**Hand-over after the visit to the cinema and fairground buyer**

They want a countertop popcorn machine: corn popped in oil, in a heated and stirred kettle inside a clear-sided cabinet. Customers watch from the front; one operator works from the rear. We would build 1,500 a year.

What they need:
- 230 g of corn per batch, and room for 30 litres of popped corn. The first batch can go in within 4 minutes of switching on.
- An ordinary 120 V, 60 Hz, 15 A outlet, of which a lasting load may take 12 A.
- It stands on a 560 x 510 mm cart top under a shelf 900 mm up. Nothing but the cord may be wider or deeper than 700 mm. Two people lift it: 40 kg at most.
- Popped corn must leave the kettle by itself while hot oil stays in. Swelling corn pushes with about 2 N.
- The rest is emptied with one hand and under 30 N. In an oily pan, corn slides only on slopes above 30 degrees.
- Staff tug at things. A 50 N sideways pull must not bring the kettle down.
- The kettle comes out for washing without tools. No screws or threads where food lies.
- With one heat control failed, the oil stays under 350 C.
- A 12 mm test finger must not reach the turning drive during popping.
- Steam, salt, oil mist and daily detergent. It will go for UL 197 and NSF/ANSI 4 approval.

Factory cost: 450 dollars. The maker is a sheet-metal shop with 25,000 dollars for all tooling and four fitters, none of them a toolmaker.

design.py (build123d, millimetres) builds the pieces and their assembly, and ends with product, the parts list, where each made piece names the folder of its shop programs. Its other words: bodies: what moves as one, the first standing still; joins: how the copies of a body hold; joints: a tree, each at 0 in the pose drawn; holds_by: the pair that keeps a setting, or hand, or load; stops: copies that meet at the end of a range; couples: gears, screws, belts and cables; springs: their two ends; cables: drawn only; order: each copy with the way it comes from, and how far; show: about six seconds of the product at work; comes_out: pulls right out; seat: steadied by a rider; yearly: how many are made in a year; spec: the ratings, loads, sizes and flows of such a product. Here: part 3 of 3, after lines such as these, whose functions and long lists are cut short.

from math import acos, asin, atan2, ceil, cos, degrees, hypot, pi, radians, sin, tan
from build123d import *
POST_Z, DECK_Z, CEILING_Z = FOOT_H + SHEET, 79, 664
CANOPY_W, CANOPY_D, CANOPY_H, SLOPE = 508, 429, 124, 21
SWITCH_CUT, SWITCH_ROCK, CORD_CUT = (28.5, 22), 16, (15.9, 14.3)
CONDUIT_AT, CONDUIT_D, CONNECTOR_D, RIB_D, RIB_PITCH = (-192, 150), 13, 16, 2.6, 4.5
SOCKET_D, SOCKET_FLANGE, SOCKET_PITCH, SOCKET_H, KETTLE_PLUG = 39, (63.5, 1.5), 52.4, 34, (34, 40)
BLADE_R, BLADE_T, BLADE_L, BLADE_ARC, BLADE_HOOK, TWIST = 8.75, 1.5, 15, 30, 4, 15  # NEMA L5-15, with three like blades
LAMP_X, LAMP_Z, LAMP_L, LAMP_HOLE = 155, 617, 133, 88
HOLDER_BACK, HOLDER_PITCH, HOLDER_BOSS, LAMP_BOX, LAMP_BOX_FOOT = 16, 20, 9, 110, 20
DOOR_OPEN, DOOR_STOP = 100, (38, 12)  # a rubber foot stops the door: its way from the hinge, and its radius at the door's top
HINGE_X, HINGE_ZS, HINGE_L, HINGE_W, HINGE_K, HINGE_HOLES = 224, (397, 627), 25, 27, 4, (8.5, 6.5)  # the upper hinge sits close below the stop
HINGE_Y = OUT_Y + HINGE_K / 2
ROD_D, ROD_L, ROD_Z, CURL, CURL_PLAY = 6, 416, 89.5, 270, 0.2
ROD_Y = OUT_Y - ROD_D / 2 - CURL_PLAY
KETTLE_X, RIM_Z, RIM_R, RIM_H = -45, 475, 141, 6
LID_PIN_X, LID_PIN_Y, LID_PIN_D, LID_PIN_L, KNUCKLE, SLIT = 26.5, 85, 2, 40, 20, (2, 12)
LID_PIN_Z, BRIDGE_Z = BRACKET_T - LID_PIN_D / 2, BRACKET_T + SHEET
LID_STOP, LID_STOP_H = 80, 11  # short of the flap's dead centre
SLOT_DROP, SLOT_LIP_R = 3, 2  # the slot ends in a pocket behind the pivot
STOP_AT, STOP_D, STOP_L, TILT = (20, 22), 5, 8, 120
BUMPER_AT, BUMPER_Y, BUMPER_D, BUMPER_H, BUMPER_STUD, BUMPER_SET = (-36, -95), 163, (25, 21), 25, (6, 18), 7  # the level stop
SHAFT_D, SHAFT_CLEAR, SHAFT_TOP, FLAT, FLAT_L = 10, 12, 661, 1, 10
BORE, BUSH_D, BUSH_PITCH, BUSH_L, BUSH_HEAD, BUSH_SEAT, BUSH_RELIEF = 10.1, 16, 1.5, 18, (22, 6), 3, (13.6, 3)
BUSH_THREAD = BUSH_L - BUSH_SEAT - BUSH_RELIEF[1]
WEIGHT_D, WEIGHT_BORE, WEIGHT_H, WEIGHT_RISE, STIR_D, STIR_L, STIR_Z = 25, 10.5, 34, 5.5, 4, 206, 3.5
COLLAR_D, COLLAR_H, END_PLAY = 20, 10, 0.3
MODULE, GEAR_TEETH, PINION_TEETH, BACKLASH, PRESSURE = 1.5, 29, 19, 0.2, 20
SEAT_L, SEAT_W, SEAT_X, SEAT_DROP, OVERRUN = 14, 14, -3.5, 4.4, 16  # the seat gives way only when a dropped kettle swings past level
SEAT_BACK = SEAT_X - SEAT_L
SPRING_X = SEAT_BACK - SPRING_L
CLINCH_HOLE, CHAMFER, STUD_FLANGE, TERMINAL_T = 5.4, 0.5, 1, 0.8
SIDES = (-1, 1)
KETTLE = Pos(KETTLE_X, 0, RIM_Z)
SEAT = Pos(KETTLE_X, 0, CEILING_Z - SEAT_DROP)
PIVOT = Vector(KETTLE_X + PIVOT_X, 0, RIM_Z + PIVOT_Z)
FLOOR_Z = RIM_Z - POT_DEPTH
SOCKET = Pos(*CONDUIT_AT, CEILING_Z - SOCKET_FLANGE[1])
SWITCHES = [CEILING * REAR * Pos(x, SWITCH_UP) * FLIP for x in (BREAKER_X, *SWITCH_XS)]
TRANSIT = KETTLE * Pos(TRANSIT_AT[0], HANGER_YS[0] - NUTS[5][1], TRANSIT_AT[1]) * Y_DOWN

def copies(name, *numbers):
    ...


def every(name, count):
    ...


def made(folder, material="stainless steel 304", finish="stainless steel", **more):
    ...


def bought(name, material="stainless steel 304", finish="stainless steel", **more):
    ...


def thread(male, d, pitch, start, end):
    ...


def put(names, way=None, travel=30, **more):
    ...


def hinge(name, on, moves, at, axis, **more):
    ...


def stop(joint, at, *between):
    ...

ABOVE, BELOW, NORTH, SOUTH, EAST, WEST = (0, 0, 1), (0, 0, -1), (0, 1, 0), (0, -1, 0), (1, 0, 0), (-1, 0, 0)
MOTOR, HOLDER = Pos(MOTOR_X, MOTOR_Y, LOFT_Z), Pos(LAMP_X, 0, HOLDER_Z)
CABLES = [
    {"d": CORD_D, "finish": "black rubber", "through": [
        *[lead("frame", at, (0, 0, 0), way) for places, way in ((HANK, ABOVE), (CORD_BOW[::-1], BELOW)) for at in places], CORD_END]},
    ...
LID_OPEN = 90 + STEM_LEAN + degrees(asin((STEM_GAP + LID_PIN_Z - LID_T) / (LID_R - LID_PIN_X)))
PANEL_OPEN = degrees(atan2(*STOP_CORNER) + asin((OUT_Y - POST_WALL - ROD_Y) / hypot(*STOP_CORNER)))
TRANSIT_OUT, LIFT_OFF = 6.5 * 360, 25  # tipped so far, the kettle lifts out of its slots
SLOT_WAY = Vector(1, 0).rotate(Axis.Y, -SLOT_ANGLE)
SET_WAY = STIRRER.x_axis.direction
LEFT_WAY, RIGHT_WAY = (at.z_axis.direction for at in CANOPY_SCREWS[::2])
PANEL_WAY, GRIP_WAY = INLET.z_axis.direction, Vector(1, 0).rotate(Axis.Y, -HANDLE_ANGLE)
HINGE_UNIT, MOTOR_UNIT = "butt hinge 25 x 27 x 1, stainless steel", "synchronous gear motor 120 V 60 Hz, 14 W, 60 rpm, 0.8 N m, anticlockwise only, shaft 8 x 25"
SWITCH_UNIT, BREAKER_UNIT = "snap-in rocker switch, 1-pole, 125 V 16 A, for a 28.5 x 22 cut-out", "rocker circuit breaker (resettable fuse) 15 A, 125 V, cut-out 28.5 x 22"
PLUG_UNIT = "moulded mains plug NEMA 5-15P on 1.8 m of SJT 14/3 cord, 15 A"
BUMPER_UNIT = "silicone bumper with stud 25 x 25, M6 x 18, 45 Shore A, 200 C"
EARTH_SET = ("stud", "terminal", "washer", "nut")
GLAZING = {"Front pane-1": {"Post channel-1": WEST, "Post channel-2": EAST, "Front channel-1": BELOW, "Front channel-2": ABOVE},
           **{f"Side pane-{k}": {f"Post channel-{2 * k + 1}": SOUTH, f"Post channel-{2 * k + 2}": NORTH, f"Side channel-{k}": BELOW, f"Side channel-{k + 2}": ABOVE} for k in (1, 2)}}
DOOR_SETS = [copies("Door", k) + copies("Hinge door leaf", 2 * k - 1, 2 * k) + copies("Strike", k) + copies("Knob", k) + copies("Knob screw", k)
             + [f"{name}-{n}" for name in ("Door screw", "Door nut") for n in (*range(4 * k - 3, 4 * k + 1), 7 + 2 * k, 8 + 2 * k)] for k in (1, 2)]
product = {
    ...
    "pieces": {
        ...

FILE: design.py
        "Bush": made("bush", "phosphor bronze", "bronze", threads=[thread(True, BUSH_D, BUSH_PITCH, [0, 0, BUSH_THREAD - BUSH_L], [0, 0, -BUSH_L])]),
        "Pinion": made("pinion", "phosphor bronze", "bronze"),
        "Gear": made("gear", "stainless steel 303"),

        **{name: made(name.lower().replace(" ", "_")) for name in (
            "Deck", "Drop panel", "Panel rod", "Ceiling", "Lamp box", "Hanger", "Rear hanger", "Pot", "Shell", "Clamp ring", "Junction box", "Crossbar", "Bridge",
            "Left lid", "Right lid", "Front bracket", "Rear bracket", "Front pivot", "Rear pivot", "Handle", "Stirrer shaft", "Weight", "Stir rod", "Gear guard",
            "Seat rod", "Seat spring")},
        **{name: bought(size) for size, names in {
            "ISO7380 M3x5": ("Thermostat screw",), "ISO7380 M3x8": ("Hinge screw",), "ISO7380 M3x10": ("Door screw", "Ceiling screw"),
            "ISO7380 M5x12": ("Post screw", "Knob screw", "Hanger screw"), "ISO7045 M5x12": ("Foot screw", "Transit screw"),
            "ISO7045 M4x6": ("Canopy screw", "Deck screw", "Box screw"),
            "ISO7045 M4x10": ("Holder screw", "Lamp box screw", "Guard screw", "Socket screw"), "ISO7045 M4x20": ("Motor screw", "Block screw"),
            "ISO4026 M5x6": ("Gear screw",), "ISO4026 M5x5": ("Collar screw",),
            "ISO2338 2x40": ("Lid pin",), "ISO2338 4x24": ("Drive pin",), "ISO2338 5x8": ("Stop pin",),
            "ISO10511 M3": ("Hinge nut", "Door nut", "Ceiling nut"), "ISO10511 M4": ("Lamp box nut", "Motor nut", "Block nut", "Socket nut"), "ISO7040 M5": ("Foot nut", "Hanger nut"),
            "ISO4032 M5": ("Earth nut", "Back nut", "Clamp nut", "Transit nut"), "ISO4032 M6": ("Bumper nut",), "ISO4035 M5": ("Jam nut",), "ISO4035 M16x1.5": ("Bush nut",),
            "DIN1587 M5": ("Shell nut",), "DIN466 M5": ("Thumb nut",)}.items() for name in names},
        **{f"{name} nut": bought("CLINCH M4", "stainless steel A286, age-hardened") for name in ("Canopy", "Deck", "Box", "Guard")},  # the grade for stainless sheet
        **{name: bought(f"weld stud M5 x {length}, ISO 13918 PT, stainless A2", threads=[thread(True, 5, 0.8, [0, 0, STUD_FLANGE], [0, 0, length])])
           for name, length in (("Earth stud", 12), ("Pot earth stud", 16), ("Rim stud", 16), ("Pot stud", 30))},
        **{f"{name} washer": bought(f"toothed lock washer DIN 6798 A M{d}, stainless")
           for name, d in (("Earth", 5), ("Shell", 5), ("Thermostat", 3), ("Bush", 16))},
        "Gasket": bought("silicone sponge strip 6 x 6, food grade, 260 C, joined to a ring", "silicone foam", "light grey rubber"),
        "Deck seal": bought("food-grade RTV silicone sealant, 20 ml", "silicone sealant", "clear"),
        "Bumper": bought(BUMPER_UNIT, "silicone", "light grey rubber"),
        "Bumper stud": bought(BUMPER_UNIT, threads=[thread(True, BUMPER_STUD[0], 1, [0, 0, 0], [0, 0, BUMPER_STUD[1]])]),
        "Kettle socket": bought("flanged twist-lock socket NEMA L5-15R, 125 V 15 A", "PA6 V0", "white plastic", grams=60),
        "Kettle plug": bought("twist-lock connector NEMA L5-15P, 125 V 15 A, entry M16 x 1.5", "PA6 V0", "black plastic", grams=55,
                              threads=[thread(False, CONNECTOR_D, 1.5, [0, 0, -KETTLE_PLUG[1]], [0, 0, 10 - KETTLE_PLUG[1]])]),
        "Collar": bought("set collar DIN 705 A 10, stainless", threads=[thread(False, 5, 0.8, [SHAFT_D / 2, 0, COLLAR_H / 2], [COLLAR_D / 2, 0, COLLAR_H / 2])]),
        "Foot": bought("rubber foot 25 x 12, screw hole M5, 14 kg", "rubber", "black rubber"),
        "Front pane": bought("tempered glass 471 x 580 x 4, edges ground", "glass", "clear"),
        "Side pane": bought("tempered glass 421 x 580 x 4, edges ground", "glass", "clear"),
        "Hinge post leaf": bought(HINGE_UNIT),
        "Hinge door leaf": bought(HINGE_UNIT),
        "Knob": bought("ball knob DIN 319 C20, M5, black", "phenolic plastic", "black plastic", threads=[thread(False, 5, 0.8, [0, 0, 0], [0, 0, 9.1])]),
        "Magnetic catch": bought("magnetic catch 32 x 13, 1.5 kg", "ABS", "white plastic", grams=8),
        "Heater": bought("ring heater 120 V 1350 W, 170 x 126 x 8, two M4 post terminals 22 high with nuts", grams=380),
        "Thermostat": bought("ceramic bimetal disc thermostat, 220 C, opens when hot, 16 A", "steatite ceramic", "white ceramic", grams=8),
        "Cut-out": bought("ceramic bimetal thermal cut-out, 280 C, hand reset, 16 A", "steatite ceramic", "white ceramic", grams=8),
        "Earth terminal": bought("ring terminal DIN 46234 5-2.5, bare", "copper, nickel-plated", "nickel"),
        "Conduit connector": bought("gland M16 x 1.5 for flexible metal conduit 13", "brass", "nickel", threads=[thread(True, 16, 1.5, [0, 0, 0], [0, 0, -8])]),
        "Conduit locknut": bought("conduit locknut M16 x 1.5", "brass", "nickel", threads=[thread(False, 16, 1.5, [0, 0, 0], [0, 0, 3])]),
        "Motor": bought(MOTOR_UNIT, "zinc steel", "zinc steel", grams=520),
        "Motor shaft": bought(MOTOR_UNIT, "steel", "steel"),
        "Lamp": bought("reflector lamp bulb BR30 E26, 120 V 65 W, shatter-resistant", "glass", "opal white", grams=60,
                       threads=[thread(True, 26.2, 3.63, [0, 0, 109], [0, 0, LAMP_L])]),
        "Lamp holder": bought("porcelain lamp holder E26, 120 V 660 W", "ceramic", "white ceramic", grams=80,
                              threads=[thread(False, 26.2, 3.63, [0, 0, -HOLDER_BACK - 24], [0, 0, -HOLDER_BACK]),
                                       *[thread(False, 4, 0.7, [0, s * HOLDER_PITCH / 2, 0], [0, s * HOLDER_PITCH / 2, -11]) for s in SIDES]]),
        "Terminal block": bought("terminal block, 2 poles, 6 ways each, 300 V 25 A", "PA6 V0", "black plastic", grams=25),
        "Switch": bought(SWITCH_UNIT, "pa66", "black plastic"),
        "Switch rocker": bought(SWITCH_UNIT, "pa66", "black plastic"),
        "Breaker": bought(BREAKER_UNIT, "pa66", "black plastic"),
        "Breaker rocker": bought(BREAKER_UNIT, "pa66", "red plastic"),
        "Strain relief": bought("snap-in cord strain relief for SJT 14/3, double-D hole 15.9", "pa6", "black plastic"),
        "Plug": bought(PLUG_UNIT, "pvc", "black plastic"),
        "Plug pins": bought(PLUG_UNIT, "brass", "nickel"),
    },
    "bodies": {
        "frame": ["Base-1"],
        "kettle": [f"{name}-1" for name in ("Pot", "Heater plate", "Heater", "Clamp ring", "Thermostat", "Cut-out", "Gasket", "Shell", "Junction box", "Crossbar",
                                            "Bridge", "Front bracket", "Rear bracket", "Front pivot", "Rear pivot", "Handle", "Grip", "Bush", "Bush washer", "Bush nut",
                                            "Pot earth stud", "Back nut", "Conduit locknut")]
        + [copy for name in ("Pot stud", "Jam nut", "Clamp nut", "Thermostat washer", "Thermostat screw", "Shell washer", "Shell nut", "Lid pin") for copy in every(name, 4)]
        + [copy for name in ("Rim stud", "Thumb nut", "Box screw", "Box nut") for copy in every(name, 2)]
        + [f"Earth {name}-5" for name in EARTH_SET[1:]] + ["Conduit connector-2"],
        "stirrer": ["Stirrer shaft-1", "Gear-1", "Gear screw-2", *every("Collar", 2), "Collar screw-1"],
        "stir rod": ["Weight-1", "Stir rod-1", "Drive pin-1"],
        "rotor": ["Motor shaft-1", "Pinion-1", "Gear screw-1"],
        "seat": ["Seat-1", "Seat rod-1"],
        "left lid": ["Left lid-1"], "right lid": ["Right lid-1"],
        "left door": DOOR_SETS[0], "right door": DOOR_SETS[1],
        "panel": ["Drop panel-1"], "transit screw": ["Transit screw-1"],
        **{f"{name} rocker": copies("Switch rocker", k) for k, name in enumerate(("heat", "motor", "light"), 1)},
    },
    "joins": [
        *[[stud, "Pot-1", "weld"] for stud in every("Pot stud", 4) + ["Pot earth stud-1"]],  # stud welds
        ["Rim stud-1", "Front bracket-1", "weld"], ["Rim stud-2", "Rear bracket-1", "weld"],
        *[[stud, "Ceiling-1", "weld"] for stud in every("Earth stud", 3)], ["Earth stud-4", "Canopy-1", "weld"],
        *[[f"{end} bracket-1", "Pot-1", "weld"] for end in ("Front", "Rear")],  # TIG, all round the foot, whose inner seam lies over the pot's wall
        *[[f"{end} pivot-1", f"{end} bracket-1", "weld"] for end in ("Front", "Rear")], ["Stir rod-1", "Weight-1", "weld"], ["Transit nut-1", "Hanger-1", "weld"],  # TIG
        ["Handle-1", "Rear pivot-1", "weld"],  # at its tail only, so that the rod stays cold-drawn where it bends
        ["Stop pin-1", "Hanger-1", "weld"], ["Stop pin-2", "Rear hanger-1", "weld"], ["Drive pin-1", "Weight-1", "weld"],  # plug welds
        ["Collar-1", "Stirrer shaft-1", "weld"],  # plug-welded through its screw hole, so that nothing in the pot can work loose
        # The knuckles are pinched shut once their pins are in; they are drawn and curled to that size
        *[[pin, "Crossbar-1", "crimp"] for pin in every("Lid pin", 4)], ["Panel rod-1", "Deck-1", "crimp"],
        *[[nut, sheet, "press"] for name, count, sheet in (("Canopy nut", 4, "Ceiling-1"), ("Guard nut", 2, "Ceiling-1"), ("Deck nut", 2, "Deck-1"), ("Box nut", 2, "Shell-1"))
          for nut in every(name, count)],
        *[[channel, pane, "clamp"] for pane, channels in GLAZING.items() for channel in channels],  # their lips grip the glass
        *[["Deck seal-1", other, "glue"] for other in ("Deck-1", "Front channel-1", *every("Side channel", 2))],  # neutral-cure RTV silicone adhesive, on silicone primer
        ["Seat rod-1", "Seat-1", "press"],
        ["Grip-1", "Handle-1", "press"],  # and stretched over the bead
        *[[part, "Ceiling-1", "snap"] for part in every("Switch", 3) + ["Breaker-1", "Strain relief-1"]],
    ],
    "joints": [
        {**hinge("transit", "frame", "transit screw", TRANSIT.position, SOUTH), "type": "screw", "pitch": 0.8, "range": [0, 15 * 360], "comes_out": True},
        hinge("tilt", "frame", "kettle", PIVOT, NORTH, range=[0, TILT], after={"transit": TRANSIT_OUT}, holds_by="hand"),  # its weight returns it
        hinge("motor", "frame", "rotor", MOTOR.position, ABOVE),
        hinge("stir", "kettle", "stirrer", KETTLE.position, ABOVE),
        {**hinge("float", "stirrer", "stir rod", (KETTLE_X, 0, FLOOR_Z), ABOVE), "type": "slide", "range": [0, WEIGHT_RISE], "holds_by": "load"},
        {**hinge("seat", "frame", "seat", SEAT.position, WEST), "type": "slide", "range": [0, OVERRUN], "holds_by": "load"},
        *[hinge(name, "kettle", name, (KETTLE_X + s * LID_PIN_X, 0, RIM_Z + LID_PIN_Z), (0, -s, 0), range=[0, end], holds_by="hand")
          for name, s, end in (("left lid", -1, LID_STOP), ("right lid", 1, LID_OPEN))],
        *[hinge(name, "frame", name, (s * HINGE_X, HINGE_Y, HINGE_ZS[0]), (0, 0, -s), range=[0, DOOR_OPEN], holds_by=[f"Strike-{k}", f"Magnetic catch-{k}"])
          for k, name, s in ((1, "left door", -1), (2, "right door", 1))],
        hinge("panel", "frame", "panel", (0, ROD_Y, ROD_Z), WEST, range=[0, PANEL_OPEN], after={"left door": 90, "right door": 90}, holds_by="hand"),
        *[hinge(f"{name} switch", "frame", f"{name} rocker", (at * Pos(0, 0, 1.1)).position, at.y_axis.direction, range=[0, SWITCH_ROCK])
          for name, at in zip(("heat", "motor", "light"), SWITCHES[1:])],
    ],
    "stops": [
        # The bumper is set by its nuts so that the kettle hangs level
        stop("tilt", 0, "Rear bracket-1", "Bumper-1"), stop("tilt", TILT, "Rear bracket-1", "Stop pin-2"),
        stop("float", 0, "Weight-1", "Pot-1"), stop("float", WEIGHT_RISE, "Drive pin-1", "Stirrer shaft-1"),
        stop("seat", 0, "Seat-1", "Gear block-1"), stop("seat", OVERRUN, "Seat-1", "Gear block-1"),
        stop("left lid", 0, "Left lid-1", "Pot-1"), stop("left lid", LID_STOP, "Left lid-1", "Crossbar-1"),
        stop("right lid", 0, "Right lid-1", "Pot-1"), stop("right lid", LID_OPEN, "Right lid-1", "Bridge-1"),
        stop("left door", 0, "Strike-1", "Magnetic catch-1"), stop("right door", 0, "Strike-2", "Magnetic catch-2"),
        stop("left door", DOOR_OPEN, "Door-1", "Foot-5"), stop("right door", DOOR_OPEN, "Door-2", "Foot-6"),
        stop("panel", 0, "Drop panel-1", "Left rear post-1"), stop("panel", PANEL_OPEN, "Drop panel-1", "Right rear post-1"),
    ],
    "couples": [{"follows": "stir", "drive": "motor", "ratio": -PINION_TEETH / GEAR_TEETH, "between": ["Gear-1", "Pinion-1"]}],
    "springs": [{"copy": "Seat spring-1", "from": ["frame", list(SEAT.position + (SPRING_X, 0))], "to": ["seat", list(SEAT.position + (SEAT_BACK, 0))]}],
    "cables": CABLES,
    # Cord, conduit and leads go in with their terminals, before the box and the canopy; they have no steps here
    "order": [
        put("Base-1"), put(every("Foot", 4), BELOW), put(every("Foot screw", 4), BELOW), put(every("Foot nut", 4), ABOVE),
        put(every("Front post", 2) + ["Left rear post-1", "Right rear post-1"], ABOVE, 90), put(every("Post screw", 4), BELOW),
        {"group": "deck", "steps": [put("Deck-1"), put(every("Deck nut", 2), SOUTH), put("Drop panel-1", ABOVE, 60), put("Panel rod-1", EAST, 460)]},
        put("@deck", ABOVE, 680), put(every("Deck screw", 2), NORTH),
        *[step for pane, channels in GLAZING.items() for step in (
            {"group": pane, "steps": [put(pane), *[put(channel, way) for channel, way in channels.items()]]}, put("@" + pane, ABOVE, 600))],
        put("Deck seal-1", in_place="poured"),
        *[{"group": f"door {k}", "steps": [
            put(f"Door-{k}"), put(f"Strike-{k}", SOUTH), put(f"Knob-{k}", NORTH), put(f"Knob screw-{k}", SOUTH),
            *[put([f"Hinge door leaf-{n}", f"Hinge post leaf-{n}"], NORTH) for n in (2 * k - 1, 2 * k)],
            put(DOOR_SETS[k - 1][6:12], NORTH), put(DOOR_SETS[k - 1][12:], SOUTH)]} for k in (1, 2)],
        put("@door 1", NORTH, 80), put("@door 2", NORTH, 80), put(every("Hinge screw", 8), NORTH),
        *[put(f"Hinge nut-{n}", path=[[0, -20, 0], [40 if n < 5 else -40, 0, 0], [0, 0, 300]]) for n in range(1, 9)],
        {"group": "stir rod", "steps": [put("Weight-1"), put("Stir rod-1", SET_WAY, 130), put("Drive pin-1", SET_WAY)]},
        {"group": "stirrer", "steps": [put("Stirrer shaft-1"), put("Collar-1", BELOW, 80), put("@stir rod", BELOW)]},
        {"group": "lids", "steps": [put("Crossbar-1"), put("Left lid-1", WEST), put("Right lid-1", EAST),
                                    put(copies("Lid pin", 1, 3), SOUTH, 80), put(copies("Lid pin", 2, 4), NORTH, 80)]},
        {"group": "crossbar", "steps": [
            put("@lids"), put("Bridge-1", ABOVE), put("Bush-1", BELOW), put("Bush washer-1", ABOVE), put("Bush nut-1", ABOVE),
            put("@stirrer", BELOW, 220), put("Collar-2", ABOVE, 190), put("Gear-1", ABOVE, 50), put(["Collar screw-1", "Gear screw-2"], SET_WAY, 15)]},
        {"group": "front bracket", "steps": [put("Front bracket-1"), put("Rim stud-1", ABOVE), put("Front pivot-1", SOUTH)]},
        {"group": "rear bracket", "steps": [put("Rear bracket-1"), put("Rim stud-2", ABOVE), put("Rear pivot-1", NORTH), put("Handle-1", ABOVE)]},
        {"group": "box", "steps": [put("Junction box-1"), put("Conduit connector-2", WEST), put("Conduit locknut-1", EAST, 15)]},
        {"group": "shell", "steps": [put("Shell-1"), put(every("Box nut", 2), ABOVE, 120)]},
        {"group": "kettle", "steps": [
            put("Pot-1"), put([*every("Pot stud", 4), "Pot earth stud-1"], BELOW), put(["@front bracket", "@rear bracket"], ABOVE, 120), put("Back nut-1", BELOW),
            put("Heater plate-1", BELOW, 40), put("Heater-1", BELOW, 40), put("Clamp ring-1", BELOW), put(every("Jam nut", 4), BELOW), put(every("Clamp nut", 4), BELOW),
            put(["Thermostat-1", "Cut-out-1", "Earth terminal-5"], BELOW, 40), put([*every("Thermostat washer", 4), "Earth washer-5"], BELOW, 40),
            put([*every("Thermostat screw", 4), "Earth nut-5"], BELOW, 40),
            put("Gasket-1", BELOW, 130), put("@shell", BELOW, 130), put(every("Shell washer", 4), BELOW), put(every("Shell nut", 4), BELOW),
            put("@box", BELOW), put(every("Box screw", 2), BELOW, 60),
            put("@crossbar", ABOVE, 120), put(every("Thumb nut", 2), ABOVE), put("Grip-1", GRIP_WAY, 90)]},
        {"group": "hanger 1", "steps": [put("Hanger-1"), put(["Stop pin-1", "Transit nut-1"], SOUTH)]},
        {"group": "bumper", "steps": [put(["Bumper-1", "Bumper stud-1"]), put("Bumper nut-1", EAST)]},
        {"group": "hanger 2", "steps": [put("Rear hanger-1"), put("Stop pin-2", NORTH), put("@bumper", WEST), put("Bumper nut-2", EAST)]},
        {"group": "kettle plug", "steps": [put("Kettle plug-1"), put("Conduit connector-1", BELOW)]},
        {"group": "lamp box", "steps": [put("Lamp box-1"), put("Lamp holder-1", BELOW, 110), put(every("Holder screw", 2), ABOVE)]},
        {"group": "gear block", "steps": [put("Gear block-1"), put("Seat-1", BELOW), put("Seat spring-1", BELOW), put("Seat rod-1", WEST, 90)]},
        {"group": "ceiling", "steps": [
            put("Ceiling-1"), put(copies("Canopy nut", 1, 2), -LEFT_WAY, 6), put(copies("Canopy nut", 3, 4), -RIGHT_WAY, 6), put(every("Guard nut", 2), ABOVE),
            put(copies("Foot", 5, 6), BELOW), put(copies("Foot screw", 5, 6), BELOW),  # the doors' stops
            put(copies("Foot nut", 5, 6), path=[[0, 0, 10], [0, -40, 0]]),  # in under the leaning switch panel
            *[put(every(f"Earth {name}", 3), ABOVE) for name in EARTH_SET],
            put(["Motor-1", "Motor shaft-1"], ABOVE, 60), put("@gear block", BELOW, 40),
            put([*every("Motor screw", 2), "Block screw-1"], BELOW), put([*every("Motor nut", 2), "Block nut-1"], ABOVE, 70),
            put("@lamp box", ABOVE), put(every("Lamp box screw", 2), BELOW), put(every("Lamp box nut", 2), ABOVE),
            put("Lamp-1", path=[[0, 0, -140], [0, 300, 0]]),  # it is changed this way too, through the open right door
            put("Terminal block-1", ABOVE), put(every("Magnetic catch", 2), BELOW), put(every("Ceiling screw", 6), BELOW), put(every("Ceiling nut", 6), ABOVE),
            put("Kettle socket-1", BELOW, 40), put(every("Socket screw", 2), BELOW), put(every("Socket nut", 2), ABOVE),
            *[put([f"Switch-{k}", f"Switch rocker-{k}"], PANEL_WAY, 40) for k in (1, 2, 3)],
            put(["Breaker-1", "Breaker rocker-1"], PANEL_WAY, 40), put("Strain relief-1", PANEL_WAY)]},
        {"group": "head", "steps": [
            put("@ceiling"), put(["@hanger 1", "@hanger 2"], BELOW), put(every("Hanger screw", 8), path=[[0, 0, -20], [0, 30, 0]]), put(every("Hanger nut", 8), ABOVE),
            put("@kettle", turn={"at": list(PIVOT), "axis": list(NORTH), "angle": LIFT_OFF}, path=[[0, 0, SLOT_DROP], list(SLOT_WAY * 18), [9.3, 0, -4.3], [0, 0, -330]]),
            put("Pinion-1", BELOW), put("Gear screw-1", SET_WAY, 15), put("Gear guard-1", path=[[0, 0, -30], [-110, 0, 0]]), put(every("Guard screw", 2), BELOW),
            put("@kettle plug", BELOW, turn={"at": list(SOCKET.position), "axis": list(BELOW), "angle": TWIST}), put("Tag-1", SOUTH), put("Transit screw-1", SOUTH)]},
        put("@head", ABOVE, 380), put(copies("Post screw", 5, 6, 7, 8), ABOVE),
        {"group": "canopy", "steps": [put("Canopy-1"), *[put(f"Earth {name}-4", BELOW, 130) for name in EARTH_SET]]},
        put("@canopy", ABOVE, 130), put(copies("Canopy screw", 1, 2), LEFT_WAY), put(copies("Canopy screw", 3, 4), RIGHT_WAY),
        put(["Plug-1", "Plug pins-1"], ABOVE),  # it comes moulded on the cord
    ],
    "show": [
        {"move": {"transit": TRANSIT_OUT}, "seconds": 0.6},
        {"move": {f"{name} switch": SWITCH_ROCK for name in ("heat", "motor", "light")}, "light": True, "seconds": 0.4},
        {"move": {"motor": -504, "left lid": 50, "right lid": 50}, "seconds": 1.4, "steady": True},
        {"move": {"left door": 100, "right door": 100, "left lid": 0, "right lid": 0}, "seconds": 0.9},
        {"move": {"tilt": 90}, "seconds": 0.8},
        {"move": {"tilt": TILT, "right lid": TILT - 90, "left lid": LID_STOP}, "seconds": 0.6},  # the right flap hangs plumb, the left one falls to its stop
        {"move": {"tilt": 90, "right lid": 0}, "seconds": 0.3},
        {"move": {"tilt": 0}, "seconds": 0.7},
        {"move": {"left lid": 0, "panel": PANEL_OPEN}, "seconds": 0.6},
    ],
    "spec": {"volts": 120, "watts": 1429, "hot": {"Heater-1": 350}, "size": [None, None, CEILING_Z + CANOPY_H],
             "work": [{"drive": "tilt", "by": "hand", "out": "tilt", "travel": TILT}],
             "loads": [{"joint": "tilt", "newtons": 100}, {"joint": "panel", "newtons": 100}, {"on": "Grip-1", "newtons": 50, "way": list(NORTH)}]},
}
